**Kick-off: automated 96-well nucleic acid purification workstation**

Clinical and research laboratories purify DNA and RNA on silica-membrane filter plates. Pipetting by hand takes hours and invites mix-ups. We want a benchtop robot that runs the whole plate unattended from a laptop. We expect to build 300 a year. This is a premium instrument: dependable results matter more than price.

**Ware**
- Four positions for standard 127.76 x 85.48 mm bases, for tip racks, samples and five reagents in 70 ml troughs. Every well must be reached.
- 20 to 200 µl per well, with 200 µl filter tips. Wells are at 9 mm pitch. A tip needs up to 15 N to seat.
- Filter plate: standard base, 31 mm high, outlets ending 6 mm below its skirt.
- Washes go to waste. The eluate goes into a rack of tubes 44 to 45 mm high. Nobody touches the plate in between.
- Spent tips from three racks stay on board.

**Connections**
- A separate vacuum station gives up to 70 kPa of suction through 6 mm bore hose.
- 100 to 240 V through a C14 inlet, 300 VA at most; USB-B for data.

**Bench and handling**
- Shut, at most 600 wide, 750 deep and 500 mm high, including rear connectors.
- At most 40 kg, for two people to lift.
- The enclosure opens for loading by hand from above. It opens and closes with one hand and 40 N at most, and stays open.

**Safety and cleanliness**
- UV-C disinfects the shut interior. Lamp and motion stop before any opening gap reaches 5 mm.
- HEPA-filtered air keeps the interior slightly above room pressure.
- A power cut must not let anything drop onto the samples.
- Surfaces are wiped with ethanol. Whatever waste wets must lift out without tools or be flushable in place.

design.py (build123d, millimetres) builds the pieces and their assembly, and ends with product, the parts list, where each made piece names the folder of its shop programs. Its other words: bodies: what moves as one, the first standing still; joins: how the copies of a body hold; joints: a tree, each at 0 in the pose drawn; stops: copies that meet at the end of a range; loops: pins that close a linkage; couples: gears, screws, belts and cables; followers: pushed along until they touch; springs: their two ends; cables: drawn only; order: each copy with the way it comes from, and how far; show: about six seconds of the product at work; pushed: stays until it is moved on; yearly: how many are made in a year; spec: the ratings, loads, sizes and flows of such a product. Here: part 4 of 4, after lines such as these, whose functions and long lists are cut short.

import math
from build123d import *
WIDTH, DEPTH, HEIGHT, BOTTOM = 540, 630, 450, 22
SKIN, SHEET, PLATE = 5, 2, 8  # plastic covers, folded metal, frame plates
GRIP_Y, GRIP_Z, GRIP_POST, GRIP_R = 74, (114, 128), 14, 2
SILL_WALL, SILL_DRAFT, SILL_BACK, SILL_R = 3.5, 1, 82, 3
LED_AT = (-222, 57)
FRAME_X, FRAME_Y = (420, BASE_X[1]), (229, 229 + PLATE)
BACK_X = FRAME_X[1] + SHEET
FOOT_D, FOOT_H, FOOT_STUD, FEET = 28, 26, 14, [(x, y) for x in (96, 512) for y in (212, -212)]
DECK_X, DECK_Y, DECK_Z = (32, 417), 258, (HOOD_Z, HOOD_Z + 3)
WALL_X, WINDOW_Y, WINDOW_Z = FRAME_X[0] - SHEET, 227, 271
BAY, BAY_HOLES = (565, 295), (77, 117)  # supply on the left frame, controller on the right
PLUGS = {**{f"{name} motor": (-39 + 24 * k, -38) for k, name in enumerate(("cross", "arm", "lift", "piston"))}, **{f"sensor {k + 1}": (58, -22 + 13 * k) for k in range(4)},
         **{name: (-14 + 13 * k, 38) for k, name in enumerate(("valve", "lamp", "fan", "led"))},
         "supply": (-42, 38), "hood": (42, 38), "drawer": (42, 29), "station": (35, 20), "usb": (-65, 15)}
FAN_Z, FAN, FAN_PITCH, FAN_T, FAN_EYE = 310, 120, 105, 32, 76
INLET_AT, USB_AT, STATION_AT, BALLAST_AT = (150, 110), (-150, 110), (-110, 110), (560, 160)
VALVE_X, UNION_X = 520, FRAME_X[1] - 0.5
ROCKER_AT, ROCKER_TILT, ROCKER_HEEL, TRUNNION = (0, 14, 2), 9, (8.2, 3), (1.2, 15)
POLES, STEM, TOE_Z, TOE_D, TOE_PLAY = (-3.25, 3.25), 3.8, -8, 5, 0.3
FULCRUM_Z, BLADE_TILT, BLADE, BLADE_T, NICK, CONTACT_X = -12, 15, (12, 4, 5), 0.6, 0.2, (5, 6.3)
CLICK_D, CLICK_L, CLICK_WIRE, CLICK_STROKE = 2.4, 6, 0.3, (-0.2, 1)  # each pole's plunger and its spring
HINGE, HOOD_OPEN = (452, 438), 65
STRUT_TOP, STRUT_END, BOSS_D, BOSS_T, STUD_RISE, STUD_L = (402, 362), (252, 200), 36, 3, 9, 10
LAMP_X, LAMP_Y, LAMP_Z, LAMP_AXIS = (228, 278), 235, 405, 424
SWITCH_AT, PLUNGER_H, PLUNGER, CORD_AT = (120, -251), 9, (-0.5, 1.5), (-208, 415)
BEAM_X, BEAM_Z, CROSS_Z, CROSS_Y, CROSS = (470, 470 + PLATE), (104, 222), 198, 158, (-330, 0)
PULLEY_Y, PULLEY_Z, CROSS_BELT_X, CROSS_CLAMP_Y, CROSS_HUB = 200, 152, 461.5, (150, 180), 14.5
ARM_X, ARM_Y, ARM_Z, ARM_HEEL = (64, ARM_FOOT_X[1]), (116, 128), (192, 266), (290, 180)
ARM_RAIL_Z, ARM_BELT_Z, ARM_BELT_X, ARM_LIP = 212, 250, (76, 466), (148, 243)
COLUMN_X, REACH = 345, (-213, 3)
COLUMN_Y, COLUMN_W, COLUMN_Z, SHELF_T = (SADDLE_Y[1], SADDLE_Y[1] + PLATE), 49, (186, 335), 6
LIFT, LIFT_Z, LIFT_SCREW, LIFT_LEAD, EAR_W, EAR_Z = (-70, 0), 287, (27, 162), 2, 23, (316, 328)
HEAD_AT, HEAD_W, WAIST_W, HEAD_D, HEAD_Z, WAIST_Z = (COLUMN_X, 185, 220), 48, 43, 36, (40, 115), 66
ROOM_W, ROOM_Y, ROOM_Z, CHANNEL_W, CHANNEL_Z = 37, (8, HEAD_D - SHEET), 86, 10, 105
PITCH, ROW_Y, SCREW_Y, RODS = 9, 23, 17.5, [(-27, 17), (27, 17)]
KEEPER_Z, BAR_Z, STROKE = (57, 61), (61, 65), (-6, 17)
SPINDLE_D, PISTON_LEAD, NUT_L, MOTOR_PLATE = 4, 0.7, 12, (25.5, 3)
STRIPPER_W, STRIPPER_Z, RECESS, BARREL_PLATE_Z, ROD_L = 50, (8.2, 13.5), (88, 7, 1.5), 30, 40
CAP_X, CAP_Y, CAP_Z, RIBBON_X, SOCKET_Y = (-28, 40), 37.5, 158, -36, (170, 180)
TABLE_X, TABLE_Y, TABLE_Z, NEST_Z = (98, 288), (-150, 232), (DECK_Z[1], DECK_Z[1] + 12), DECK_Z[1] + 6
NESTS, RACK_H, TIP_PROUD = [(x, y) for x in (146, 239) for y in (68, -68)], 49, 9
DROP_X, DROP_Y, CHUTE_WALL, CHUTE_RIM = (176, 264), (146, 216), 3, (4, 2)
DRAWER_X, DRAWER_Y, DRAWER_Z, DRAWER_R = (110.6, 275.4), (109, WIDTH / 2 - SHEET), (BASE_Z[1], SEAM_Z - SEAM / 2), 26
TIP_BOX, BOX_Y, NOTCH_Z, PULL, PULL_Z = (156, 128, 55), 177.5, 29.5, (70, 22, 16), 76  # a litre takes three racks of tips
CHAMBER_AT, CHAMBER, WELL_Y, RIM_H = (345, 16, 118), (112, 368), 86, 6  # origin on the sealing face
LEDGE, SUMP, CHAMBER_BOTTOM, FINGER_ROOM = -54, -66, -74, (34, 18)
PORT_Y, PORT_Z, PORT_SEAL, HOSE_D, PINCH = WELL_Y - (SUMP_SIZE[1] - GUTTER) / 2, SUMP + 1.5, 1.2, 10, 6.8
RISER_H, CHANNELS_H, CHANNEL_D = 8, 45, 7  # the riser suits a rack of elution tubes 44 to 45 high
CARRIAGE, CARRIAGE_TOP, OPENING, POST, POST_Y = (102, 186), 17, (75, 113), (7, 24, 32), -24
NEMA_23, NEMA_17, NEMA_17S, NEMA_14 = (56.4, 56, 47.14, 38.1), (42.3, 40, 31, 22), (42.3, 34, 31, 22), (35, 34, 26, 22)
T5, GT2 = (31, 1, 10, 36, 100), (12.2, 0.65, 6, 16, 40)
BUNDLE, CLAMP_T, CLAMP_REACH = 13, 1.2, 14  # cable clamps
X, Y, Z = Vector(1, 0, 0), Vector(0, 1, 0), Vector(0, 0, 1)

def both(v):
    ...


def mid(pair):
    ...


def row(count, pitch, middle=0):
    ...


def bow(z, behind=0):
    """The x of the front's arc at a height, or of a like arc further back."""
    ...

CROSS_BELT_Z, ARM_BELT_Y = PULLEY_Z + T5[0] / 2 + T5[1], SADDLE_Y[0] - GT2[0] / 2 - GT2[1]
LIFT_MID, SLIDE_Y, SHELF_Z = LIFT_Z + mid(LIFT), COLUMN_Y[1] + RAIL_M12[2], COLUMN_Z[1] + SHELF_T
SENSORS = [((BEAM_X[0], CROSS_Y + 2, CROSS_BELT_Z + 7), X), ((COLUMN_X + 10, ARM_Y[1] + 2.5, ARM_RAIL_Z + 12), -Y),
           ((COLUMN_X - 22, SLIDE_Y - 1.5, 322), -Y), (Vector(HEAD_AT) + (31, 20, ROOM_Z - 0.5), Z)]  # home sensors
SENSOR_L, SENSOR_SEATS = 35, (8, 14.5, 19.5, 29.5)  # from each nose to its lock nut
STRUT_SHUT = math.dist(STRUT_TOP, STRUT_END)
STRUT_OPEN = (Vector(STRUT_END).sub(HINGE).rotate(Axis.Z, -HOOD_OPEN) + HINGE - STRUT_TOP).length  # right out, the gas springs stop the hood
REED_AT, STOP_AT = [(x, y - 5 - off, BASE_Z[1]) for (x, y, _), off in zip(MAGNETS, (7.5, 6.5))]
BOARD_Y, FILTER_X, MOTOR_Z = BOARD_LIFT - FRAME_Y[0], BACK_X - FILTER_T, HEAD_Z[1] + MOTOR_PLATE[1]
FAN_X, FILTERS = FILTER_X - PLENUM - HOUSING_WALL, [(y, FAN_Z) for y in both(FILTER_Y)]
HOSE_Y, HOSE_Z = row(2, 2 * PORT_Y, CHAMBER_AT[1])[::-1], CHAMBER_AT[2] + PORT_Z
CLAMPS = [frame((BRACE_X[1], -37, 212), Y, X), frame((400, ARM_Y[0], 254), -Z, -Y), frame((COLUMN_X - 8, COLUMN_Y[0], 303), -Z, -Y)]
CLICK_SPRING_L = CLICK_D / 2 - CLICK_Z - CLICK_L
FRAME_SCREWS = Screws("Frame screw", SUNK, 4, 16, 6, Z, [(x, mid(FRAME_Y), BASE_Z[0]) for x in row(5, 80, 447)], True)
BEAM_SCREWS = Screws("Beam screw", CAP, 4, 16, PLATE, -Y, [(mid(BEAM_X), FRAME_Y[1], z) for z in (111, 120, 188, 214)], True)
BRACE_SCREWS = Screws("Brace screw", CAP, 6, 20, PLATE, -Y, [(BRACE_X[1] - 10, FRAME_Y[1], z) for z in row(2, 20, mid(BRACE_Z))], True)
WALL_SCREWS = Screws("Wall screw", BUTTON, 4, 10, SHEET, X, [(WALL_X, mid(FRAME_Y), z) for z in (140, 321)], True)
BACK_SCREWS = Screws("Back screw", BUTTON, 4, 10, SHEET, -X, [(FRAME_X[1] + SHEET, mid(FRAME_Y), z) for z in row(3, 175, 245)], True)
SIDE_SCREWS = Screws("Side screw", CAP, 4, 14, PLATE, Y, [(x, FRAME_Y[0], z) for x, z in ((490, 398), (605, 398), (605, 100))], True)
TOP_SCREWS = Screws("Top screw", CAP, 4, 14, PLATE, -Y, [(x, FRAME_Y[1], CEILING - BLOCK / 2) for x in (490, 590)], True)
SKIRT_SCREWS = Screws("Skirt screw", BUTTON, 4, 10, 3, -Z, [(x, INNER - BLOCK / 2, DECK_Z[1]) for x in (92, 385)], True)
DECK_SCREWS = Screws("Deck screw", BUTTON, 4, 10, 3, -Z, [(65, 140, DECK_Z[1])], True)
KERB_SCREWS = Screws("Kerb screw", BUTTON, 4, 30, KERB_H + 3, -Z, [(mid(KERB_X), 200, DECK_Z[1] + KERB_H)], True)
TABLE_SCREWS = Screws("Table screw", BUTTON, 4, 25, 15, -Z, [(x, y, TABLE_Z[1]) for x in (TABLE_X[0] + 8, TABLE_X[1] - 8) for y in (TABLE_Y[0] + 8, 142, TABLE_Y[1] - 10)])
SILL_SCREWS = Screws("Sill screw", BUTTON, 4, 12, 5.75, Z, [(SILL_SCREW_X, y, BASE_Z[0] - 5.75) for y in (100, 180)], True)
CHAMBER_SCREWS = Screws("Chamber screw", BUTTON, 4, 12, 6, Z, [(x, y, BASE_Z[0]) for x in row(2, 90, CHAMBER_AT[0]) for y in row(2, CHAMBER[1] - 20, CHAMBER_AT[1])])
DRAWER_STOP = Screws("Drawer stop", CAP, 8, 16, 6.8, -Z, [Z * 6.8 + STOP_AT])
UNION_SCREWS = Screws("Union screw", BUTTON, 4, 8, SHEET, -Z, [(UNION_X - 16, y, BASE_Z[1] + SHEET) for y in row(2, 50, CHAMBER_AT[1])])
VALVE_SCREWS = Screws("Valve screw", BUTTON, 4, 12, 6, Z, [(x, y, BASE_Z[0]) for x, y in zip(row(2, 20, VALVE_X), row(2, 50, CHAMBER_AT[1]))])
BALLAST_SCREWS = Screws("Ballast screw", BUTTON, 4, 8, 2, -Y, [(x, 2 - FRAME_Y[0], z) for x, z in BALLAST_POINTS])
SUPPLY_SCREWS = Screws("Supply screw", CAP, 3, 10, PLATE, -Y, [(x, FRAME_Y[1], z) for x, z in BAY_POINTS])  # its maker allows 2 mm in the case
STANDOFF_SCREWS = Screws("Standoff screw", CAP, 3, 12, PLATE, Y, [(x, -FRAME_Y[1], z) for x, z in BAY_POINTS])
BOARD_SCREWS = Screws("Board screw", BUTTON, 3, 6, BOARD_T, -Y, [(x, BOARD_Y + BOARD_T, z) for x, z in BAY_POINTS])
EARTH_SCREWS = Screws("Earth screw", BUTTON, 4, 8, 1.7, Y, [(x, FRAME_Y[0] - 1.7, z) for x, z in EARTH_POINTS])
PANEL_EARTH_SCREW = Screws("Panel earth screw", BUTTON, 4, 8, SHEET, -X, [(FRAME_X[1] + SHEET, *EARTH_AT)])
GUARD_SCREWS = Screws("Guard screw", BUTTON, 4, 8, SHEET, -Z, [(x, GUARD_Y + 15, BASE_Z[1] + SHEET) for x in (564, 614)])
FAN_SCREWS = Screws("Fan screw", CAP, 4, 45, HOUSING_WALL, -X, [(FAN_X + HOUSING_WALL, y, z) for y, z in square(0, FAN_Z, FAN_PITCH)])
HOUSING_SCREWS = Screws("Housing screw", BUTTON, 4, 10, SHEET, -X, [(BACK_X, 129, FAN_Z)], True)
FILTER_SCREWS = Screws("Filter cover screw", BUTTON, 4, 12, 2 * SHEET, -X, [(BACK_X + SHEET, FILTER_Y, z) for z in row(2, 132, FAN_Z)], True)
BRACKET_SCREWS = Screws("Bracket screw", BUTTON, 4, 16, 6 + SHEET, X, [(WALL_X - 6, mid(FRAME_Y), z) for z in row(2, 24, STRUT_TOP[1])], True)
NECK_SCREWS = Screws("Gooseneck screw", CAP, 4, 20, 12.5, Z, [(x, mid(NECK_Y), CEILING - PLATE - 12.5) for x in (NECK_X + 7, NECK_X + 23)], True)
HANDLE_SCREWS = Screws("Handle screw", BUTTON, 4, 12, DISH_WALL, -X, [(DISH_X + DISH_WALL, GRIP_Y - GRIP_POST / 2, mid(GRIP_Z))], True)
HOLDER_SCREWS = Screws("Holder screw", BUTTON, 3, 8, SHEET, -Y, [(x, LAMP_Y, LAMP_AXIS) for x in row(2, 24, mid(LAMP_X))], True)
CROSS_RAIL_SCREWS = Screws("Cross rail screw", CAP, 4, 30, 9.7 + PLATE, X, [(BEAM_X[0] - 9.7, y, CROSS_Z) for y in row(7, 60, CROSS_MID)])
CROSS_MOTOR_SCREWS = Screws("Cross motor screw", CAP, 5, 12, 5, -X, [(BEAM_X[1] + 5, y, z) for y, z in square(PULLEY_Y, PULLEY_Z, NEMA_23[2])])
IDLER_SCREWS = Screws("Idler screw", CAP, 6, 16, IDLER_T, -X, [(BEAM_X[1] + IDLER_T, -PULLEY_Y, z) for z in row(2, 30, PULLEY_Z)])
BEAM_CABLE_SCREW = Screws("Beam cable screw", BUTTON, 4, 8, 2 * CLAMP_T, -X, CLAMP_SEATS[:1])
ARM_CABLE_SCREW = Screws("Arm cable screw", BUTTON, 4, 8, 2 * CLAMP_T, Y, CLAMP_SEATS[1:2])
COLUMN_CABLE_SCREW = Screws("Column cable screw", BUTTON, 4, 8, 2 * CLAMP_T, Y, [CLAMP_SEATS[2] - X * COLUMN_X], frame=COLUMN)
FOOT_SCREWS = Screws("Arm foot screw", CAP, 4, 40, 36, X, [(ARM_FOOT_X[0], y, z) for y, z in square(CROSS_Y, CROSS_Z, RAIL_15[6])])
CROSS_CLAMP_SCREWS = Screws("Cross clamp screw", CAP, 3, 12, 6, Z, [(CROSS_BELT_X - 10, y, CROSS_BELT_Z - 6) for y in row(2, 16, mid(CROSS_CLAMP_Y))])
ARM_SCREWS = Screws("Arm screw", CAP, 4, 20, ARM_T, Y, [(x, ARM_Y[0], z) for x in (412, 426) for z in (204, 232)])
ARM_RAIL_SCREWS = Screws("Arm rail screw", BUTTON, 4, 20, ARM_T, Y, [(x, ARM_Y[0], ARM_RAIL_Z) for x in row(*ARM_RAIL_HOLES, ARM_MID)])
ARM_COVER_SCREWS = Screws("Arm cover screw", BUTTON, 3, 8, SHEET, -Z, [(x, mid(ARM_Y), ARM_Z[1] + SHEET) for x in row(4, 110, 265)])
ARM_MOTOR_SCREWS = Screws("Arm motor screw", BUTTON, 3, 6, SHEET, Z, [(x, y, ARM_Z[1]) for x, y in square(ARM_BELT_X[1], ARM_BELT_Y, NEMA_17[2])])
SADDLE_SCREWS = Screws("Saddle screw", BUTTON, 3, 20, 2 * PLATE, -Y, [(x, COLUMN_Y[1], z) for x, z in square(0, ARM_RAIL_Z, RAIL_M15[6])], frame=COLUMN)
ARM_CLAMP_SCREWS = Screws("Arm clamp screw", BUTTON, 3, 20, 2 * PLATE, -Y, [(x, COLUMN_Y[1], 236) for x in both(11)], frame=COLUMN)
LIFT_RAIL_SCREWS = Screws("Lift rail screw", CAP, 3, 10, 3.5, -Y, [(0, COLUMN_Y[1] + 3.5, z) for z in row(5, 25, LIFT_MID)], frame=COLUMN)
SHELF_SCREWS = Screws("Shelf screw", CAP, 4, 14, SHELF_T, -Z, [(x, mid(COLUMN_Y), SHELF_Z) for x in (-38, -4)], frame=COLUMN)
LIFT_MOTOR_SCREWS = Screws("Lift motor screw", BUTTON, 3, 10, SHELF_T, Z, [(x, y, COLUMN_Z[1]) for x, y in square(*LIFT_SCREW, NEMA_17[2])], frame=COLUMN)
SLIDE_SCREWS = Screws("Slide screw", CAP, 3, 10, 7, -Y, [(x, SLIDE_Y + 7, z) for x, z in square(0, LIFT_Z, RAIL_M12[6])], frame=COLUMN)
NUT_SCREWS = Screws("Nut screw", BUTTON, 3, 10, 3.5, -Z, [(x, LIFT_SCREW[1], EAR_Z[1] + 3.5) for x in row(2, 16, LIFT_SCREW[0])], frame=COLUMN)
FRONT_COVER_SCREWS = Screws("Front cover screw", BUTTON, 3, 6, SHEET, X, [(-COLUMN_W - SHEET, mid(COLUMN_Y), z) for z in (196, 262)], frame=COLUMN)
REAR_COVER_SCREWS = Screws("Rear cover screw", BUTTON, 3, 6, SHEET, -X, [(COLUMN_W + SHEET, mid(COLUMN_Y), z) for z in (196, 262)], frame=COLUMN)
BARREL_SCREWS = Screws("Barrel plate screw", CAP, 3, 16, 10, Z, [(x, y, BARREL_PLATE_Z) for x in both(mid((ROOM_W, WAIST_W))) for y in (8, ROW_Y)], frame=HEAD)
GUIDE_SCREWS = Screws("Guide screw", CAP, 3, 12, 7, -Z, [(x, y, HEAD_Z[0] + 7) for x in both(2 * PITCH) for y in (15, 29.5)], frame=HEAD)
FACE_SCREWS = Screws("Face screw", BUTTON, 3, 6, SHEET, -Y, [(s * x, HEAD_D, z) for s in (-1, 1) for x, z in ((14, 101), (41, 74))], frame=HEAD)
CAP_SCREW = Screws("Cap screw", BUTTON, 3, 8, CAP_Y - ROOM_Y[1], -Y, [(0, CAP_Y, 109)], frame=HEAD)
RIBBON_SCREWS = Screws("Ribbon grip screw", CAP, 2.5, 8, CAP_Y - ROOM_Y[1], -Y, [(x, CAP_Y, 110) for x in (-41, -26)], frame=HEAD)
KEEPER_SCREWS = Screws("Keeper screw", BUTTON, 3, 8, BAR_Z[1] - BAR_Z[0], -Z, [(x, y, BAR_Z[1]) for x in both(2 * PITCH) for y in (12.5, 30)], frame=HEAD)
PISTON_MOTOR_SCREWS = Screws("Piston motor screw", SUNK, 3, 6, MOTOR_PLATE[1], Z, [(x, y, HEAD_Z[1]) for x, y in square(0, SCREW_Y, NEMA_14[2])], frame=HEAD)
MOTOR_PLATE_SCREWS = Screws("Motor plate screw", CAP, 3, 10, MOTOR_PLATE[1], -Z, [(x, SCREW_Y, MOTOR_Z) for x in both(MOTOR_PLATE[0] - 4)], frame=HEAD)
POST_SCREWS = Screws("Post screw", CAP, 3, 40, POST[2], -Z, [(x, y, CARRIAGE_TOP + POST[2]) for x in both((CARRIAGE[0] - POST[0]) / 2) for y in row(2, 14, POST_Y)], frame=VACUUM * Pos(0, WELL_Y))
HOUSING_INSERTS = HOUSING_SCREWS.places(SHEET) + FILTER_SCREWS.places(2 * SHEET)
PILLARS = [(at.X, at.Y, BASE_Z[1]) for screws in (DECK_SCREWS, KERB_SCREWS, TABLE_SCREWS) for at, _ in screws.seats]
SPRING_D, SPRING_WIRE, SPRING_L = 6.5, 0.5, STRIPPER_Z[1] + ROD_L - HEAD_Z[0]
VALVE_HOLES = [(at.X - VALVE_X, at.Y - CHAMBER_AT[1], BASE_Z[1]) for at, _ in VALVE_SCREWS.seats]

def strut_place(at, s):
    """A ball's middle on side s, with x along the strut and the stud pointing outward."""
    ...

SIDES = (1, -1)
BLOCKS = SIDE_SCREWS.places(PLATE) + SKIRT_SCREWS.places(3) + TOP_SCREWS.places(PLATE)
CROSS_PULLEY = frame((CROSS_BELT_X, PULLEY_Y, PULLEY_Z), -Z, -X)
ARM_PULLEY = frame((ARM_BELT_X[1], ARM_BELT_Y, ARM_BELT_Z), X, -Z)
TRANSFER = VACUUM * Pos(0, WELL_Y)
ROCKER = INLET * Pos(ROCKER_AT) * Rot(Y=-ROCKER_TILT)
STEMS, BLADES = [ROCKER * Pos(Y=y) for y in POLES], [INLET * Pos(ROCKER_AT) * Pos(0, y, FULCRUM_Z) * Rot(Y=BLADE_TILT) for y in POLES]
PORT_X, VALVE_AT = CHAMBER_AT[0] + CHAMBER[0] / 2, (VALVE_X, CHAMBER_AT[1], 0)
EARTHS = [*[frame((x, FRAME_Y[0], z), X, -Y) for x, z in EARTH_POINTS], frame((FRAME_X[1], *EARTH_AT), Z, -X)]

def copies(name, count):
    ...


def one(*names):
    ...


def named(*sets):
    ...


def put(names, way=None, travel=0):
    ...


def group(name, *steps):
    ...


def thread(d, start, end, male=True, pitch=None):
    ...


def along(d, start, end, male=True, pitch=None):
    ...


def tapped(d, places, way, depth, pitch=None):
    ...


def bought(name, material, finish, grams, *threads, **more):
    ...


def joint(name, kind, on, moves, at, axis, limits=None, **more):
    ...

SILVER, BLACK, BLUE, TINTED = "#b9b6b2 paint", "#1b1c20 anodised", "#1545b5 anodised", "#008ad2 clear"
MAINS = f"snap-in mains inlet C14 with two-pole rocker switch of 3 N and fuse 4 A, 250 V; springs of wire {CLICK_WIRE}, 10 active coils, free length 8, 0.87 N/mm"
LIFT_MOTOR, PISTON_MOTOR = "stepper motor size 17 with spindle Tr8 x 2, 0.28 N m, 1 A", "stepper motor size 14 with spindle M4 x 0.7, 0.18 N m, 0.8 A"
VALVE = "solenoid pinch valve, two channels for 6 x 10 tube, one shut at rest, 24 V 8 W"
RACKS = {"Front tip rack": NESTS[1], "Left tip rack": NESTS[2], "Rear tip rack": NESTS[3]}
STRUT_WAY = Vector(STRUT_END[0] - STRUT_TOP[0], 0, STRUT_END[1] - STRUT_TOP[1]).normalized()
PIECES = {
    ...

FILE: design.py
    "Piston lead screw": bought(PISTON_MOTOR, "stainless steel 304", "ground steel", 5, along(SPINDLE_D, 3, 48)),
    "Cross pulley": bought("toothed pulley 20 T5 x 10, bore 8, one set screw", "aluminium 6061", BLACK, 34, thread(4, (4, 0, 3 - CROSS_HUB), (11.4, 0, 3 - CROSS_HUB), False)),
    "Arm pulley": bought("toothed pulley 20 GT2 x 6, bore 5, one set screw", "aluminium 6061", "aluminium", 6, thread(3, (2.5, 0, -8.5), (7.9, 0, -8.5), False)),
    "Cross idler": bought("idler pulley T5, 20 teeth, with ball bearings, bore 8", "aluminium 6061", BLACK, 35),
    "Arm idler": bought("idler pulley GT2, 20 teeth, with ball bearings, bore 5", "aluminium 6061", "aluminium", 8),
    "Cross belt": bought("endless timing belt T5, 10 wide, 900 long", "rubber", "black rubber", 21, flexible=True),
    "Arm belt": bought("endless timing belt round-tooth 2 mm, 6 wide, 820 long", "rubber", "black rubber", 6, flexible=True),
    "Hose barb": bought("hose barb M10 x 1 for 6 mm hose, PP", "PP", "white plastic", 2, along(10, 0, -8, pitch=1)),
    "Barb seal": bought("flat sealing washer 10 x 14 x 1.5, EPDM", "rubber EPDM", "black rubber", 0.1),
    "Bulkhead barb": bought("bulkhead hose union M10 x 1 for 6 mm hose, PP", "PP", "white plastic", 3, along(10, 0, -9, pitch=1)),
    "Bulkhead nut": bought("thin nut M10 x 1, PP", "PP", "white plastic", 1, along(10, 0, 5, False, 1)),
    "Hose": bought("silicone tube 6 x 10", "silicone", "white rubber", 12, flexible=True, tube=HOSE_D),
    "Pinch valve": bought(VALVE, "aluminium", "black paint", 280, *tapped(4, VALVE_HOLES, Z, 8)),
    "Pinch bar": bought(VALVE, "acetal (POM)", "white plastic", 6),
    "Power supply": bought("enclosed power supply 24 V 150 W, 6.5 A, 159 x 97 x 30", "aluminium", "aluminium", 480,
                           *tapped(3, [(x, y, 0) for x in both(BAY_HOLES[1] / 2) for y in both(BAY_HOLES[0] / 2)], Z, 2.5)),
    "Mains inlet": bought(MAINS, "pa6", "black plastic", 26), "Rocker": bought(MAINS, "pc", "black plastic", 1.5),
    "Rocker spring": bought(MAINS, "spring steel", "steel", 0.04), "Rocker plunger": bought(MAINS, "pa6", "white plastic", 0.03),
    "Contact blade": bought(MAINS, "brass", "silver", 0.43),
    "Earth tag": bought("ring terminal M4, 1.5 mm2", "copper", "tin", 0.5),
    "Earth washer": bought("spring lock washer M4, DIN 127 B, 4.1 x 7.6 x 0.9", "spring steel", "zinc steel", 0.2),
    "USB socket": bought("panel socket USB-B, M22 x 1, with lead", "pa6", "black plastic", 20, along(22, 0, -18, pitch=1)),
    "USB nut": bought("panel nut M22 x 1", "pa6", "black plastic", 2, along(22, 0, 4, False, 1)),
    "Station socket": bought("round panel socket GX16, M16 x 1, 6 pins, 125 V 5 A", "zinc", "nickel", 9, along(16, 0, 11.5, pitch=1)),
    "Station nut": bought("panel nut M16 x 1", "brass", "nickel", 2, along(16, 0, 3, False, 1)),
    "HEPA cartridge": bought("HEPA H13 filter cartridge 120 x 120 x 20 with gaskets", "glass fibre paper", "white plastic", 70),
    "Fan": bought("radial fan 120 x 120 x 32, 24 V 15 W, 65 m3/h, 320 Pa", "pbt, glass-filled", "black plastic", 260),
}
PIECES["Piston bar"]["threads"] = tapped(SPINDLE_D, [(0, SCREW_Y, CHANNEL_Z - STROKE[1])], -Z, NUT_L)
PIECES["Drawer stop"]["finish"] = "black steel"
PIECES["Foot"]["threads"] = [along(8, FOOT_H + 2, FOOT_H + FOOT_STUD)]

BODIES = {
    "frame": [],
    "hood": one("Canopy", "Front pane", "Left cheek", "Right cheek", "Hood strip", "Hood beam", "Handle dish", "Handle", "Lamp housing", "UV lamp", "Hood striker")
    + [f"{n}-{k}" for n in ("Liner", "Rim strip", "Gooseneck", "Hinge bush", "Strut boss", "Lamp holder") for k in (1, 2)]
    + ["Gas spring stud-3", "Gas spring stud-4", "Grommet-2"] + named(NECK_SCREWS, HOLDER_SCREWS, HANDLE_SCREWS),
    **{f"{part} {k}": [f"Gas spring {part}-{k}"] for part in ("tube", "rod") for k in (1, 2)},
    "cross drive": one("Cross shaft", "Cross pulley", "Cross set screw"), "cross idler": one("Cross idler"),
    "arm": one("Cross runner", "Arm foot", "Cross clamp", "Arm plate", "Arm cover", "Arm rail", "Arm motor", "Arm idler pin", "Idler washer", "Wide washer", "Idler nut", "Arm belt")
    + ["Buffer-3", "Buffer-4", "Home sensor-2", "Sensor nut-2", "Cable clamp-2"] + copies("Arm dowel", 2)
    + named(ARM_CABLE_SCREW, FOOT_SCREWS, CROSS_CLAMP_SCREWS, ARM_SCREWS, ARM_RAIL_SCREWS, ARM_COVER_SCREWS, ARM_MOTOR_SCREWS),
    "arm drive": one("Arm shaft", "Arm pulley", "Arm set screw"), "arm idler": one("Arm idler"),
    "column": one("Arm runner", "Saddle", "Arm clamp", "Column plate", "Motor shelf", "Column cover", "Lift rail", "Lift motor", "Ribbon socket")
    + ["Home sensor-3", "Sensor nut-3", "Cable clamp-3"]
    + named(COLUMN_CABLE_SCREW, SADDLE_SCREWS, ARM_CLAMP_SCREWS, LIFT_RAIL_SCREWS, SHELF_SCREWS, LIFT_MOTOR_SCREWS, FRONT_COVER_SCREWS, REAR_COVER_SCREWS),
    "lift drive": one("Lift lead screw"),
    "head": one("Lift runner", "Lift slide", "Lift nut", "Head body", "Face plate", "Motor cap", "Motor plate", "Piston motor", "Barrel plate", "Seal block", "Head knob")
    + ["Home sensor-4", "Sensor nut-4"] + copies("Thumb screw", 2) + copies("Head dowel", 2) + copies("Barrel", 8) + copies("O-ring", 8) + copies("Stripper spring", 2)
    + named(SLIDE_SCREWS, NUT_SCREWS, BARREL_SCREWS, GUIDE_SCREWS, FACE_SCREWS, CAP_SCREW, RIBBON_SCREWS, PISTON_MOTOR_SCREWS, MOTOR_PLATE_SCREWS),
    "piston drive": one("Piston lead screw"), "stripper": one("Stripper") + copies("Stripper rod", 2),
    "pistons": one("Piston bar", "Piston keeper") + copies("Piston", 8) + copies("O-ring", 16)[8:] + named(KEEPER_SCREWS),
    "drawer": one("Tip drawer", "Drawer pull", "Tip box") + copies("Magnet", 2), "plunger": one("Hood plunger"),
    "carriage": one("Transfer carriage", "Chamber gasket", "Plate gasket") + copies("Post", 2) + named(POST_SCREWS),
    "channeling block": one("Channeling block"), "riser": ["Riser-2"], "pinch bar": one("Pinch bar"), "rocker": one("Rocker") + copies("Rocker spring", 2),
    "rocker plungers": copies("Rocker plunger", 2), "contact blades": copies("Contact blade", 2),  # both poles move as one
    **{name.lower(): one(name) for name in RACKS},
}

PISTON_AT, LIFT_AT = Vector(HEAD_AT) + (0, SCREW_Y, BAR_Z[1]), (COLUMN_X + LIFT_SCREW[0], LIFT_SCREW[1], EAR_Z[1])
COLLECTION, DRAWER_OUT = Vector(CHAMBER_AT) - Y * WELL_Y, WIDTH / 2 - DRAWER_Y[0] + 6
EJECT, OPEN = STROKE[0] + KEEPER_Z[0] - (STRIPPER_Z[1] + ROD_L + 3), {"hood": HOOD_OPEN}
TURNS = {"cross": 360 / T5[4], "arm": 360 / GT2[4], "lift": 360 / LIFT_LEAD, "piston": 360 / PISTON_LEAD}  # degrees of each drive a millimetre
ASIDE, LIFTED = {**OPEN, "cross drive": CROSS[0] * TURNS["cross"]}, {"comes_out": True, "holds_by": "hand"}
CLICKS = [[f"Rocker plunger-{k}", f"Contact blade-{k}"] for k in (1, 2)]
JOINTS = [
    joint("hood", "hinge", "frame", "hood", (HINGE[0], 0, HINGE[1]), Y, (0, HOOD_OPEN)),
    *[joint(f"strut {k}", "hinge", "frame", f"tube {k}", strut_place(STRUT_TOP, s).position, Y, (0, 85)) for k, s in enumerate(SIDES, 1)],
    *[joint(f"strut rod {k}", "slide", f"tube {k}", f"rod {k}", strut_place(STRUT_END, s).position, STRUT_WAY, (-20, STRUT_OPEN - STRUT_SHUT)) for k, s in enumerate(SIDES, 1)],
    joint("plunger", "slide", "frame", "plunger", (*SWITCH_AT, DECK_Z[1]), Z, PLUNGER),
    joint("drawer", "slide", "frame", "drawer", (mid(DRAWER_X), BOX_Y, DRAWER_Z[0]), Y, (0, DRAWER_OUT), comes_out=True, holds_by=["Magnet-2", "Drawer stop-1"]),
    joint("cross drive", "hinge", "frame", "cross drive", CROSS_PULLEY.position, -X, [v * TURNS["cross"] for v in CROSS]),
    joint("cross idler", "hinge", "frame", "cross idler", (CROSS_BELT_X, -PULLEY_Y, PULLEY_Z), -X),
    joint("cross", "slide", "frame", "arm", (BEAM_X[0], CROSS_Y, CROSS_Z), Y, CROSS),
    joint("arm drive", "hinge", "arm", "arm drive", ARM_PULLEY.position, -Z, [v * TURNS["arm"] for v in REACH]),
    joint("arm idler", "hinge", "arm", "arm idler", (ARM_BELT_X[0], ARM_BELT_Y, ARM_BELT_Z), -Z),
    joint("reach", "slide", "arm", "column", (COLUMN_X, ARM_Y[1], ARM_RAIL_Z), X, REACH),
    joint("lift drive", "hinge", "column", "lift drive", LIFT_AT, -Z, [v * TURNS["lift"] for v in LIFT]),
    joint("lift", "slide", "column", "head", (COLUMN_X, COLUMN_Y[1], LIFT_Z), Z, LIFT, holds_by=one("Lift nut", "Lift lead screw")),
    joint("piston drive", "hinge", "head", "piston drive", PISTON_AT, -Z, [v * TURNS["piston"] for v in STROKE]),
    joint("pistons", "slide", "head", "pistons", PISTON_AT, Z, STROKE),
    joint("stripper", "slide", "head", "stripper", Vector(HEAD_AT) + (0, RODS[0][1], BARREL_PLATE_Z), Z, (EJECT, 0)),
    joint("transfer", "slide", "frame", "carriage", TRANSFER.position, Y, (-2 * WELL_Y, 0), lifts_off=True),
    joint("channeling block", "slide", "frame", "channeling block", TRANSFER.position, Z, (0, 55), **LIFTED, after={**ASIDE, "transfer": -2 * WELL_Y}),
    joint("riser", "slide", "frame", "riser", COLLECTION, Z, (0, 65), **LIFTED, after=OPEN),
    *[joint(name.lower(), "slide", "frame", name.lower(), (*at, NEST_Z), Z, (0, 20), **({**LIFTED, "after": ASIDE} if at[1] > 0 else {"loose": True, "after": OPEN}))
      for name, at in RACKS.items()],
    joint("pinch", "slide", "frame", "pinch bar", Z * HOSE_Z + VALVE_AT, Y, both(PINCH)),
    joint("rocker", "hinge", "frame", "rocker", ROCKER.position, Z, (0, 2 * ROCKER_TILT), holds_by=CLICKS[0]),
    joint("rocker plungers", "slide", "rocker", "rocker plungers", (STEMS[0] * Pos(Z=TOE_Z)).position, Plane(ROCKER).z_dir, CLICK_STROKE),
    joint("contact blades", "hinge", "frame", "contact blades", BLADES[0].position, -Z, (0, 2 * BLADE_TILT)),
]

PANEL_OF_BLOCK = ["Left panel"] * 3 + ["Right panel"] * 3 + ["Left panel"] * 2 + ["Right panel"] * 2 + ["Top panel"] * 4
FILTER_INSERTS = copies("Insert", len(BLOCKS + HOUSING_INSERTS))[len(BLOCKS):]

# Set screws, shoulder screws, ball studs and the screws on what moves have thread locker, which no join names
JOINS = [
    *[[f"Panel block-{k}", f"{panel}-1", "glue"] for k, panel in enumerate(PANEL_OF_BLOCK, 1)],
    *[[f"Insert-{k}", f"Panel block-{k}", "press"] for k in range(1, len(BLOCKS) + 1)],  # knurled, and melted in
    *[[name, "Filter housing-1", "press"] for name in FILTER_INSERTS],
    *[[f"Hinge bush-{k}", f"Gooseneck-{k}", "press"] for k in (1, 2)],
    *[[f"Foot pad-{k}", f"Foot-{k}", "glue"] for k in range(1, 5)],
    *[[*one(a, b), "glue"] for a, b in [("Front pane", "Canopy"), ("Handle dish", "Front pane"), ("Lamp housing", "Canopy"), ("Status LED", "Sill"), ("Ribbon socket", "Motor shelf"),
                                        ("Chamber gasket", "Transfer carriage"), ("Plate gasket", "Transfer carriage")]],
    # Beam and lamp housing take an elastic adhesive, and the polycarbonate a two-part polyurethane
    *[["Hood beam-1", name, "glue"] for name in one("Canopy", "Hood strip", "Left cheek", "Right cheek")],
    *[[f"{a}-{k}", f"{b}-1", "glue"] for k, cheek in enumerate(("Left cheek", "Right cheek"), 1)
      for a, b in (("Liner", cheek), ("Liner", "Canopy"), ("Rim strip", "Front pane"))],
    ["Grommet-1", "Rear wall-1", "snap"], ["Grommet-2", "Lamp housing-1", "snap"],
    *[[f"{dowel}-{k}", f"{seat}-1", "glue"] for dowel, seat in (("Arm dowel", "Arm foot"), ("Head dowel", "Lift slide"), ("Magnet", "Tip drawer")) for k in (1, 2)],
    ["Hood striker-1", "Liner-2", "glue"], ["Mains inlet-1", "Back panel-1", "snap"], ["Drawer pull-1", "Tip drawer-1", "snap"],
    *[[*one(a, b), "rests"] for a, b in [("Riser", "Chamber"), ("Tip chute", "Worktable"), ("Trough adapter", "Worktable"), ("Tip box", "Tip drawer")]],
    *[[f"Hose clip-{k + 1}", f"Hose-{k % 2 + 1}", "clamp"] for k in range(4)],
    *[[f"Hose-{k}", f"{barb}-{k}", "press"] for k in (1, 2) for barb in ("Hose barb", "Bulkhead barb")],
]


def blocks_of(panel):
    """Each block is bonded to its panel, and then takes its insert."""
    ks = [k for k, name in enumerate(PANEL_OF_BLOCK) if name == panel]
    inward = {"Left panel": -Y, "Right panel": Y, "Top panel": -Z}[panel]
    return group(panel, put(f"{panel}-1"), *[step for k in ks for step in (
        put(f"Panel block-{k + 1}", inward, 60), put(f"Insert-{k + 1}", Plane(BLOCKS[k]).z_dir, 12))])


def screwed(*sets):
    return [step for screws in sets for step in screws.steps()]


def pair(name, way, travel, first=1):
    """The left copy from way, the right one from its mirror image."""
    return [put(f"{name}-{first + k}", Vector(way.X, s * way.Y, way.Z), travel) for k, s in enumerate(SIDES)]


ORDER = [
    put("Base plate-1"), put(copies("Foot", 4), -Z, 15), put(copies("Foot pad", 4), -Z, 5), put(copies("Foot nut", 4), Z, 12), put(copies("Deck pillar", len(PILLARS)), Z, 10),
    put("Drawer switch-1", Z, 15), put(["Switch nut-2", "Stop nut-1"], Z, 25), *screwed(DRAWER_STOP),
    put("Frame side-1", Z, 10), put("Frame side-2", Z, 10), *screwed(FRAME_SCREWS),
    put(copies("Board standoff", 4), Y, 10), *screwed(STANDOFF_SCREWS), put("Controller-1", Y, 10), put(BOARD_SCREWS.names, Y, 60),
    put(one("Pinch valve", "Pinch bar"), Z, 10), put("Ballast-1", Y, 10), put(copies("Earth tag", 2), -Y, 10), put(copies("Earth washer", 2), -Y, 10),
    *screwed(VALVE_SCREWS, EARTH_SCREWS), {"put": BALLAST_SCREWS.names, "path": [[0, 40, 0], [130, 0, 0]]},
    group("chamber", put("Chamber-1"), put(copies("Chamber leg", 4), -Z, 12), put(copies("Barb seal", 2), X, 10), put(copies("Hose barb", 2), X, 25),
          put(copies("Hose", 2), X, 25), put(copies("Hose clip", 2), X, 200), put(copies("Hose clip", 4)[2:], X, 20)),
    put("@chamber", Z, 25), *screwed(CHAMBER_SCREWS),
    group("unions", put("Union bracket-1"), put(copies("Bulkhead barb", 2), X, 35), put(copies("Bulkhead nut", 2), -X, 30)), put("@unions", X, 30), *screwed(UNION_SCREWS),
    group("deck", put("Deck-1"), put(one("Hood switch", "Hood plunger"), Z, 30), put("Switch nut-1", -Z, 25)),
    put("@deck", Z, 100), put(one("Worktable", "Kerb"), Z, 10), *screwed(DECK_SCREWS, TABLE_SCREWS, KERB_SCREWS),
    group("cross motor", put(one("Cross motor", "Cross shaft")), put("Cross pulley-1", -X, 25), put("Cross set screw-1", -Z, 12)),
    group("cross beam", put("Cross beam-1"), put("Beam brace-1", X, 10), put("Cross rail-1", -X, 10), *screwed(CROSS_RAIL_SCREWS), put("Cross runner-1", Y, 70),
          put(copies("Buffer", 2), -X, 12), put("Home sensor-1", X, 15), put("Sensor nut-1", X, 30), put("@cross motor", X, 30), *screwed(CROSS_MOTOR_SCREWS),
          put(["Idler plate-1", "Cable clamp-1"], X, 10), *screwed(IDLER_SCREWS, BEAM_CABLE_SCREW),
          put("Idler shim-1", -X, 10), put("Cross idler-1", -X, 10), put("Cross idler pin-1", -X, 40), {"put": ["Cross belt-1"], "in_place": "wound"},
          put("Arm foot-1", -X, 40), *screwed(FOOT_SCREWS), put(copies("Arm dowel", 2), -Y, 12), put("Cross clamp-1", -X, 40), *screwed(CROSS_CLAMP_SCREWS)),
    put("@cross beam", Z, 345), *screwed(BEAM_SCREWS, BRACE_SCREWS),
    group("arm motor", put(one("Arm motor", "Arm shaft")), put("Arm pulley-1", -Z, 25), put("Arm set screw-1", X, 10)),
    group("arm cover", put("Arm cover-1"), put("@arm motor", Z, 30), *screwed(ARM_MOTOR_SCREWS), put("Idler washer-1", -Z, 30),
          put("Arm idler-1", -Z, 30), put("Arm idler pin-1", -Z, 35),
          put("Wide washer-1", Z, 10), put("Idler nut-1", Z, 10), {"put": ["Arm belt-1"], "in_place": "wound"}),
    group("arm", put("Arm plate-1"), put("Arm rail-1", Y, 10), *screwed(ARM_RAIL_SCREWS), put("Home sensor-2", -Y, 15), put("Sensor nut-2", -Y, 30), put("@arm cover", Z, 80), *screwed(ARM_COVER_SCREWS),
          {"put": ["Arm clamp-1"], "path": [[-60, 0, 0], [0, 0, -70]]}, put("Arm runner-1", X, 130), put(["Buffer-3", "Buffer-4"], Y, 12),
          {"put": ["Saddle-1"], "path": [[0, 0.5, 0], [0, 0, -70]]}, put("Cable clamp-2", -Y, 10), *screwed(ARM_CABLE_SCREW)),
    group("column", put("Column plate-1"), put("Lift rail-1", Y, 10), *screwed(LIFT_RAIL_SCREWS), put("Lift runner-1", Z, 80), put("Home sensor-3", -Y, 25), put("Sensor nut-3", -Y, 20),
          put("Cable clamp-3", -Y, 10), *screwed(COLUMN_CABLE_SCREW), put("Lift slide-1", Y, 40), *screwed(SLIDE_SCREWS), put(copies("Head dowel", 2), Y, 15),
          put("Lift nut-1", Z, 15), *screwed(NUT_SCREWS),
          group("lift motor", put("Motor shelf-1"), put(one("Lift motor", "Lift lead screw"), Z, 105), *screwed(LIFT_MOTOR_SCREWS)),
          put("@lift motor", Z, 105), *screwed(SHELF_SCREWS), put("Ribbon socket-1", Z, 10)),
    put("@arm", -Y, 20), *screwed(ARM_SCREWS), put("@column", Y, 30), *screwed(SADDLE_SCREWS, ARM_CLAMP_SCREWS),
    put("Column cover-1", Z, 200), *screwed(FRONT_COVER_SCREWS, REAR_COVER_SCREWS),
    group("piston bar", put("Piston keeper-1"), put(copies("O-ring", 16)[8:], Z, 5), put(copies("Piston", 8), Z, 45), put("Piston bar-1", Z, 5), *screwed(KEEPER_SCREWS)),
    group("piston motor", put("Motor plate-1"), put(one("Piston motor", "Piston lead screw"), Z, 55), *screwed(PISTON_MOTOR_SCREWS)),
    group("head", put("Barrel plate-1"), put(copies("Barrel", 8), Z, 45), put(copies("O-ring", 8), Z, 5), put("Seal block-1", Z, 5), *screwed(GUIDE_SCREWS),
          put(copies("Stripper spring", 2), Z, 15), put("Stripper-1", -Z, 20), put(copies("Stripper rod", 2), Z, 50), put("@piston bar", Z, 40),
          put("Head body-1", Z, 55), *screwed(BARREL_SCREWS), put("@piston motor", Z, 50), *screwed(MOTOR_PLATE_SCREWS),
          put("Home sensor-4", Z, 35), put("Sensor nut-4", Z, 40), put("Face plate-1", Y, 5), put("Motor cap-1", Y, 45),
          *screwed(FACE_SCREWS, CAP_SCREW, RIBBON_SCREWS), put("Head knob-1", Y, 8)),
    put("@head", Y, 20), put(copies("Thumb screw", 2), Y, 50),
    put("Power supply-1", -Y, 10), *screwed(SUPPLY_SCREWS),
    put("Rear wall-1", Z, 360), *screwed(WALL_SCREWS), put("Grommet-1", -X, 10),
    put(copies("Riser", 2), Z, 65), put("Channeling block-1", Z, 55),
    group("carriage", put("Transfer carriage-1"), put("Chamber gasket-1", -Z, 5), put("Plate gasket-1", Z, 10), put(copies("Post", 2), Z, 5), *screwed(POST_SCREWS)),
    put("@carriage", Z, 10), put(one(*RACKS, "Trough adapter", "Tip chute"), Z, 20),
    group("sill", put("Sill-1"), put("Status LED-1", X, 15)), put("@sill", -X, 80), *screwed(SILL_SCREWS),
    blocks_of("Top panel"), put("@Top panel", Z, 40), *screwed(TOP_SCREWS),
    blocks_of("Left panel"), put("@Left panel", Y, 50), blocks_of("Right panel"), put("@Right panel", -Y, 50), *screwed(SIDE_SCREWS, SKIRT_SCREWS),
    group("drawer", put("Tip drawer-1"), put("Drawer pull-1", Y, 20), put(copies("Magnet", 2), -Y, 10), put("Tip box-1", Z, 60)), put("@drawer", Y, DRAWER_OUT),
    group("lamp", put("Lamp housing-1"), put("Grommet-2", X, 10), put(one("UV lamp") + copies("Lamp holder", 2), -Z, 45), *screwed(HOLDER_SCREWS)),
    *[group(f"strut-{k}", put(f"Strut bracket-{k}"), put([f"Gas spring tube-{k}", f"Gas spring rod-{k}", f"Gas spring stud-{k}", f"Gas spring stud-{k + 2}"], -Y * s, 10))
      for k, s in enumerate(SIDES, 1)],
    group("hood", put("Canopy-1"), put("Front pane-1", -X, 10), put("Hood beam-1", -Z, 20), put("Hood strip-1", Z, 10), put("Left cheek-1", Y, 50), put("Right cheek-1", -Y, 50),
          *pair("Liner", -Y, 20), *pair("Strut boss", -Y, 20), put("Hood striker-1", Y, 10), put("Handle dish-1", X, 30), put(copies("Rim strip", 2), X, 10),
          put("Handle-1", -X, 50), *screwed(HANDLE_SCREWS),
          put("@lamp", -Z, 20), put(copies("Gooseneck", 2), -Z, 10), *screwed(NECK_SCREWS), *pair("Hinge bush", Y, 12), *pair("@strut", -Y, 15)),
    put("@hood", -X, 460), *[{"put": [f"Hinge pin-{k}"], "path": [[0, -60 * s, 0], [200, 0, 0]]} for k, s in enumerate(SIDES, 1)],
    # Brackets are screwed on, and gas springs snapped onto their studs, with the hood open
    *[{"put": BRACKET_SCREWS.names[2 * k:2 * k + 2], "path": [[-17, 0, 0], [0, 0, -112], [0, -40 * s, 0], [270, 0, 0]]} for k, s in enumerate(SIDES)],
    put("Mains guard-1", X, 100), *screwed(GUARD_SCREWS),
    group("filter housing", put("Filter housing-1"), put(FILTER_INSERTS, X, 12), put("Fan-1", -X, 10), *screwed(FAN_SCREWS), put(copies("Fan nut", 4), -X, 15)),
    group("back panel", put("Back panel-1"), *screwed(PANEL_EARTH_SCREW), put("Earth tag-3", -X, 10), put("Earth nut-1", -X, 10),
          put(one("Mains inlet", "Rocker") + copies("Rocker spring", 2) + CLICKS[0] + CLICKS[1], X, 30), put("USB socket-1", X, 25), put("USB nut-1", -X, 20),
          put("Station socket-1", -X, 15), put("Station nut-1", X, 15), put("@filter housing", -X, 10), *screwed(HOUSING_SCREWS)),
    put("@back panel", X, 90), *screwed(BACK_SCREWS), put(copies("HEPA cartridge", 2), X, 25), put("Filter cover-1", X, 10), *screwed(FILTER_SCREWS),
]


def drive(seconds, **millimetres):
    return {"move": {f"{name} drive": value * TURNS[name] for name, value in millimetres.items()}, "seconds": seconds}


def over(x, y):
    """The travels that bring the row of cones over a place."""
    return {"arm": x - COLUMN_X, "cross": y - HEAD_AT[1] - ROW_Y}


TIP_SEAT, PUSH = NEST_Z + RACK_H + TIP_PROUD - 7 - HEAD_AT[2], TRANSFER.position.Y + POST_Y + POST[1] / 2 + 6
SHOW = [
    {"move": OPEN, "seconds": 0.9}, {"move": {"hood": 0}, "seconds": 0.7},
    drive(0.5, **over(NESTS[3][0], NESTS[3][1] + 5.5 * PITCH)), drive(0.3, lift=TIP_SEAT), drive(0.3, lift=0),
    drive(0.4, **over(*NESTS[0])), drive(0.3, lift=-55), drive(0.3, piston=16), drive(0.2, lift=0),
    drive(0.5, **over(CHAMBER_AT[0], TRANSFER.position.Y + 4.5 * PITCH)), drive(0.3, lift=-13, piston=0), drive(0.1, lift=0),
    drive(0.4, **over(mid(DROP_X), mid(DROP_Y))), drive(0.3, piston=STROKE[0]),
    drive(0.4, **over(CHAMBER_AT[0], PUSH + 4)), drive(0.3, lift=-59), drive(0.6, **over(CHAMBER_AT[0], PUSH - 2 * WELL_Y + 0.1)), drive(0.2, lift=0),
    drive(0.4, cross=0, piston=0), {"light": True, "seconds": 0.4},
]


def lead(d, colour, *points):
    """A cable through points; a body's name among them carries the points after it."""
    body, through = "frame", []
    for point in points:
        if isinstance(point, str):
            body = point
        else:
            through.append([body, list(point)])
    return {"d": d, "finish": f"{colour} rubber", "through": through}


def plug(name):
    """From a plug on the controller out into the rear bay."""
    return [(BAY[0] + PLUGS[name][1], BOARD_Y + rise, BAY[1] + PLUGS[name][0]) for rise in (3, 35)]


def terminal(k):
    return [(582 - 9 * k, 215, 195), (582 - 9 * k, 215, BAY[1] - 77.5)]


def tail(k):
    return SENSORS[k][1] * SENSOR_L + SENSORS[k][0]


def through(k, strand, *steps):
    """A strand's points along the eye of a cable clamp."""
    return [(CLAMPS[k] * Pos(strand[0], step, BUNDLE / 2 + CLAMP_T + strand[1])).position for step in steps]


def loop(name, strand, clamps=3):
    """From a plug through the clamps: on the cross beam, on the arm, and round a loop into the column's cover."""
    off = Vector(0, -strand[1], -strand[0])
    parts = [[*plug(name), (545, -110, 190), *through(0, strand, -35, -12, 12), off + (510, -5, 255), "arm", off + (495, 85, 256), off + (465, 108, 254)],
             through(1, strand, 15, -10),
             [off + (345, 106, 203), off + (280, 106, 196), off + (222, 106, 220), "column", off + (222, 106, 262), off + (262, 108, 298), off + (300, 112, 303), *through(2, strand, -14, 12)]]
    return [point for part in parts[:clamps] for point in part]


STRANDS, INLET_X, BALLAST_Y = [(0, 3.4), (-3, -2.3), (1.8, -3.9), (4.7, -1.2), (-4.6, 1.7)], BACK_X - 24, 16 - FRAME_Y[0]
TAGS = [(at * Pos(-15, 0, 0.4)).position for at in EARTHS]
COIL = [(398 - 1.1 * k, CORD_AT[0] + 6 * math.cos(k * math.pi / 2), CORD_AT[1] + 6 * math.sin(k * math.pi / 2)) for k in range(93)]
TO_MOTOR = [(324, 208, 343), (COLUMN_X - NEMA_14[0] / 2, 202, 347)]
TO_SENSOR = [(323, 208, 348), (323, 203, 369), (329, 203, 374), (345, 203, 374), (362, 203, 374), (374, 204, 366), tail(3)]
# The mains leads and the 24 V pair are single wires
CABLES = [
    lead(2.5, "brown", (INLET_X, 143, 125), (588, 150, 135), *terminal(0)), lead(2.5, "blue", (INLET_X, 157, 125), (584, 164, 135), *terminal(1)),
    lead(2.5, "green", (INLET_X, 150, 98), (580, 160, 80), (562, 215, 70), TAGS[0]), lead(2.5, "green", TAGS[1], (562, 218, 140), *terminal(2)),
    lead(2.5, "green", TAGS[1], (564, 212, 120), (610, 198, 82), TAGS[2]),
    *[lead(2.5, colour, *[Vector(plug("supply")[0]) + (x, y, 5 * k - 2.5) for x, y in ((4.5, 3), (14, 6), (15, 30))], (600 - 4 * k, -150, 205),
           (545 - 5 * k, 90, 190), *terminal(k + 4)) for k, colour in enumerate(("black", "red"))],
    lead(4, "grey", (BACK_X - 18, *USB_AT), (585, -165, 125), (BAY[0] + PLUGS["usb"][1], BOARD_Y + 8, 200), (BAY[0] + PLUGS["usb"][1], BOARD_Y + 8, BAY[1] + PLUGS["usb"][0])),
    lead(3, "black", *plug("fan"), (FAN_X - 14, -160, FAN_Z + 15), (FAN_X - 12, -FAN / 2, FAN_Z + 40)),
    lead(3, "black", *plug("valve"), (VALVE_X, -90, 90), (VALVE_X, CHAMBER_AT[1] - PORT_Y - 12, 50)),
    lead(3, "black", *plug("lamp"), (614, -195, 200), (BALLAST_AT[0] + 39, BALLAST_Y, BALLAST_AT[1])),
    lead(5, "grey", *plug("station"), (585, -135, 210), (595, STATION_AT[0], 125), (FRAME_X[1] - 12, *STATION_AT)),
    lead(3, "black", *plug("drawer"), (515, -180, 60), (400, -182, 50), (260, -180, 50), (170, 40, 66), Z * 32 + REED_AT, Z * 20 + REED_AT),
    lead(3, "black", *plug("led"), (500, -190, 50), (400, -222, 50), (90, -222, 50), (60, *LED_AT), (bow(LED_AT[1], SILL_WALL) + 5.7, *LED_AT)),
    lead(3, "black", *plug("hood"), (510, -200, 60), (400, -218, 55), (250, -218, 55), (*SWITCH_AT, 58), (*SWITCH_AT, DECK_Z[1] - 24)),
    lead(4, "black", (BALLAST_AT[0] - 39, BALLAST_Y, BALLAST_AT[1]), (514, -205, 175), (514, -198, 230), (505, -190, 360), (440, *CORD_AT), (WALL_X - 4, *CORD_AT),
         "hood", *COIL, (LAMP_X[1] + 6, *CORD_AT), (LAMP_X[1] - 6, *CORD_AT), (mid(LAMP_X) + 15, SHEET + 14 - LAMP_Y, CORD_AT[1])),
    lead(3, "black", "hood", *[(mid(LAMP_X) + 15, y, LAMP_AXIS + 13) for y in both(LAMP_Y - SHEET - 14)]),  # on to the far holder
    lead(5, "black", *plug("cross motor"), (534, -100, 205), (532, PULLEY_Y - 20, 200), (525, PULLEY_Y, PULLEY_Z + NEMA_23[0] / 2)),
    lead(3, "black", *plug("sensor 1"), (538, -100, 225), (530, 120, 190), tail(0) + X * 12, tail(0)),
    lead(6, "black", *loop("piston motor", STRANDS[0]), (355, 122, 318), (320, 120, 338), (309, 134, 347), (309, 150, 352), (COLUMN_X + RIBBON_X, SOCKET_Y[0], 349)),
    lead(5, "black", *loop("lift motor", STRANDS[1]), (360, 130, 322), (340, 128, 354), (COLUMN_X + LIFT_SCREW[0] - NEMA_17S[0] / 2, 150, 360)),
    lead(4, "black", *loop("arm motor", STRANDS[2], 1)[:-1], (505, 115, 290), (ARM_BELT_X[1] + NEMA_17[0] / 2, ARM_BELT_Y, 300)),
    lead(3, "black", *loop("sensor 2", STRANDS[3], 2), (370, 86, 232), tail(1)),
    lead(3, "black", *loop("sensor 3", STRANDS[4]), (348, 126, 312), (326, 124, 322), tail(2)),
    *[lead(3, "white", "column", (x, mid(SOCKET_Y), SHELF_Z + 14), (x, 177, 383), (x, 195, 399), "head", (x, 212, 381), (x, 213, 352), (x, 213, 344), (x + 3, 213, 341), (321, 213, 340.5), *end)
      for x, end in zip(row(4, 3, COLUMN_X + RIBBON_X), [TO_SENSOR, TO_SENSOR, TO_MOTOR, TO_MOTOR])],  # the head's ribbon
]


def act(what, name, start, end, grip, at, curve, *by):
    return {"act": what, "joint": name, "from": start, "to": end, "grip": f"{grip}-1" if "-" not in grip else grip, "at": list(at), "hold": "Base plate-1",
            "by": list(by), "curve": curve, "source": "worked"}


GRIP_AT, STRUTS = (bow(GRIP_Z[0]) + 6, 0, mid(GRIP_Z)), copies("Gas spring rod", 2)
SEATING = 8 * 15  # newtons that press a row of tips on
SPEC = {
    # The supply gives 150 W, which is about 250 VA at the inlet
    "size": [UNION_X + 25, WIDTH, HEIGHT], "grams": 35450, "volts": 230, "watts": 150, "range_c": [18, 30], "meets": ["water", "ethanol"],
    "wetted": one("Chamber", "Channeling block", "Riser", "Chamber gasket", "Plate gasket", "Hose", "Hose barb", "Barb seal", "Bulkhead barb", "Tip chute", "Tip box"),
    "mates": [["Worktable-1", "SBS nest"], ["Transfer carriage-1", "SBS nest"], ["Chamber-1", "SBS nest"], ["Barrel-1", "tip cone 200"], ["Barrel plate-1", "pitch 9"],
              ["Channeling block-1", "wells 96"]],
    "flows": [{"of": "air", "bar": 0.7, "in": [PORT_X - 20, y, HOSE_Z], "out": [UNION_X + 22, y, HOSE_Z], "open": {"pinch": -PINCH * s}, "shut": {"pinch": PINCH * s}, "bore": 4}
              for s, y in zip(SIDES, HOSE_Y)],
    "work": [{"drive": "piston drive", "by": "motor", "out": "pistons", "travel": STROKE[1] - STROKE[0], "newtons": 115, "rated": 180},
             {"drive": "lift drive", "by": "motor", "out": "lift", "travel": -LIFT[0], "newtons": SEATING, "rated": 280}],
    "loads": [{"on": "Barrel plate-1", "newtons": SEATING, "way": list(Z)}],
    "acts": [
        act("key press", "rocker", 0, 2 * ROCKER_TILT, "Rocker", ROCKER.position + (3, 7, 0),
            [[0, 2.8], [2.5, 3.7], [7, 1.7], [10, 0], [15.5, -1.8], [2 * ROCKER_TILT, -1.3]], *copies("Rocker spring", 2), *CLICKS),
        act("door open", "hood", 0, HOOD_OPEN, "Handle", GRIP_AT, [[0, 23], [20, 5], [40, -7], [HOOD_OPEN, -13]], *STRUTS),
        act("drawer pull", "drawer", 0, DRAWER_OUT, "Drawer pull", (mid(DRAWER_X), DRAWER_Y[1], PULL_Z + 7), [[0, 15], [3, 2], [DRAWER_OUT, 1]], ["Magnet-2", "Drawer stop-1"]),
        act("lift riser", "riser", 0, 65, "Riser-2", COLLECTION + Z * (LEDGE + RISER_H - 3), [[0, 0.2], [65, 0.2]]),
        act("lift channeling block", "channeling block", 0, 55, "Channeling block", TRANSFER.position + Z * (LEDGE + RISER_H + CHANNELS_H), [[0, 3], [55, 3]]),
        act("slide carriage", "transfer", 0, -2 * WELL_Y, "Post", TRANSFER.position + (-47.5, POST_Y, 40), [[0, 3.5], [-2 * WELL_Y, 3]], one("Chamber gasket", "Chamber")),
        act("plate in nest", "front tip rack", 20, 0, "Front tip rack", (*NESTS[1], NEST_Z + 30), [[20, -0.8], [0, -0.8]]),
        act("door close", "hood", HOOD_OPEN, 0, "Handle", GRIP_AT, [[HOOD_OPEN, 22], [40, 15], [20, 2], [0, -18]], *STRUTS),
    ],
}

product = {
    "name": "Automated 96-well nucleic acid purification workstation",
    "yearly": 300,

    "pieces": PIECES, "bodies": BODIES, "joins": JOINS, "joints": JOINTS, "order": ORDER,
    "loops": [{"between": [f"rod {k}", "hood"], "at": list(strut_place(STRUT_END, s).position), "axis": list(Y)} for k, s in enumerate(SIDES, 1)],
    "stops": [{"joint": name, "at": at, "between": between} for name, at, between in [
        ("hood", 0, ["Liner-1", "Panel block-7"]), ("hood", HOOD_OPEN, one("Gas spring rod", "Gas spring tube")), ("drawer", 0, ["Magnet-2", "Drawer stop-1"]),
        ("cross", CROSS[0], ["Cross runner-1", "Buffer-1"]), ("cross", CROSS[1], ["Cross runner-1", "Buffer-2"]),
        ("reach", REACH[0], ["Arm runner-1", "Buffer-3"]), ("reach", REACH[1], ["Arm runner-1", "Buffer-4"]),
        ("lift", LIFT[0], one("Lift slide", "Column plate")), ("lift", LIFT[1], one("Lift slide", "Motor shelf")),
        ("pistons", STROKE[0], one("Piston keeper", "Seal block")), ("pistons", STROKE[1], one("Piston bar", "Head body")),
        ("stripper", 0, one("Stripper", "Barrel")),
        *[("rocker", at, one("Rocker", "Mains inlet")) for at in (0, 2 * ROCKER_TILT)],
        ("transfer", -2 * WELL_Y, one("Transfer carriage", "Chamber")), ("transfer", 0, one("Transfer carriage", "Chamber"))]],
    "couples": [
        {"follows": "cross idler", "drive": "cross drive", "between": one("Cross idler", "Cross pulley"), "belt": "Cross belt-1"},
        {"follows": "cross", "drive": "cross drive", "ratio": T5[4] / 360, "between": one("Cross clamp", "Cross pulley"), "belt": "Cross belt-1"},
        {"follows": "arm idler", "drive": "arm drive", "between": one("Arm idler", "Arm pulley"), "belt": "Arm belt-1"},
        {"follows": "reach", "drive": "arm drive", "ratio": GT2[4] / 360, "between": one("Arm clamp", "Arm pulley"), "belt": "Arm belt-1"},
        {"follows": "lift", "drive": "lift drive", "ratio": LIFT_LEAD / 360, "between": one("Lift nut", "Lift lead screw")},
        {"follows": "pistons", "drive": "piston drive", "ratio": PISTON_LEAD / 360, "between": one("Piston bar", "Piston lead screw")}],
    "followers": [{"joint": "stripper", "between": one("Stripper rod", "Piston keeper"), "toward": 1},
                  {"joint": "plunger", "between": one("Hood plunger", "Hood striker"), "toward": 1}, {"joint": "transfer", "between": one("Post", "Stripper"), "pushed": True},
                  {"joint": "contact blades", "between": one("Contact blade", "Rocker"), "pushed": True}, {"joint": "rocker plungers", "between": CLICKS[0], "toward": -1}],
    "springs": [{"copy": f"Stripper spring-{k}", "from": ["head", list(Vector(HEAD_AT) + (*p, HEAD_Z[0]))],
                 "to": ["stripper", list(Vector(HEAD_AT) + (*p, HEAD_Z[0] + SPRING_L))]} for k, p in enumerate(RODS, 1)]
    + [{"copy": f"Rocker spring-{k}", "from": ["rocker", list(at.position)], "to": ["rocker plungers", list((at * Pos(Z=-CLICK_SPRING_L)).position)]} for k, at in enumerate(STEMS, 1)]
    + [{"copy": f"Gas spring rod-{k}", "from": ["frame", list(strut_place(STRUT_TOP, s).position)], "to": ["hood", list(strut_place(STRUT_END, s).position)]} for k, s in enumerate(SIDES, 1)],
    "cables": CABLES, "show": SHOW, "spec": SPEC,
}
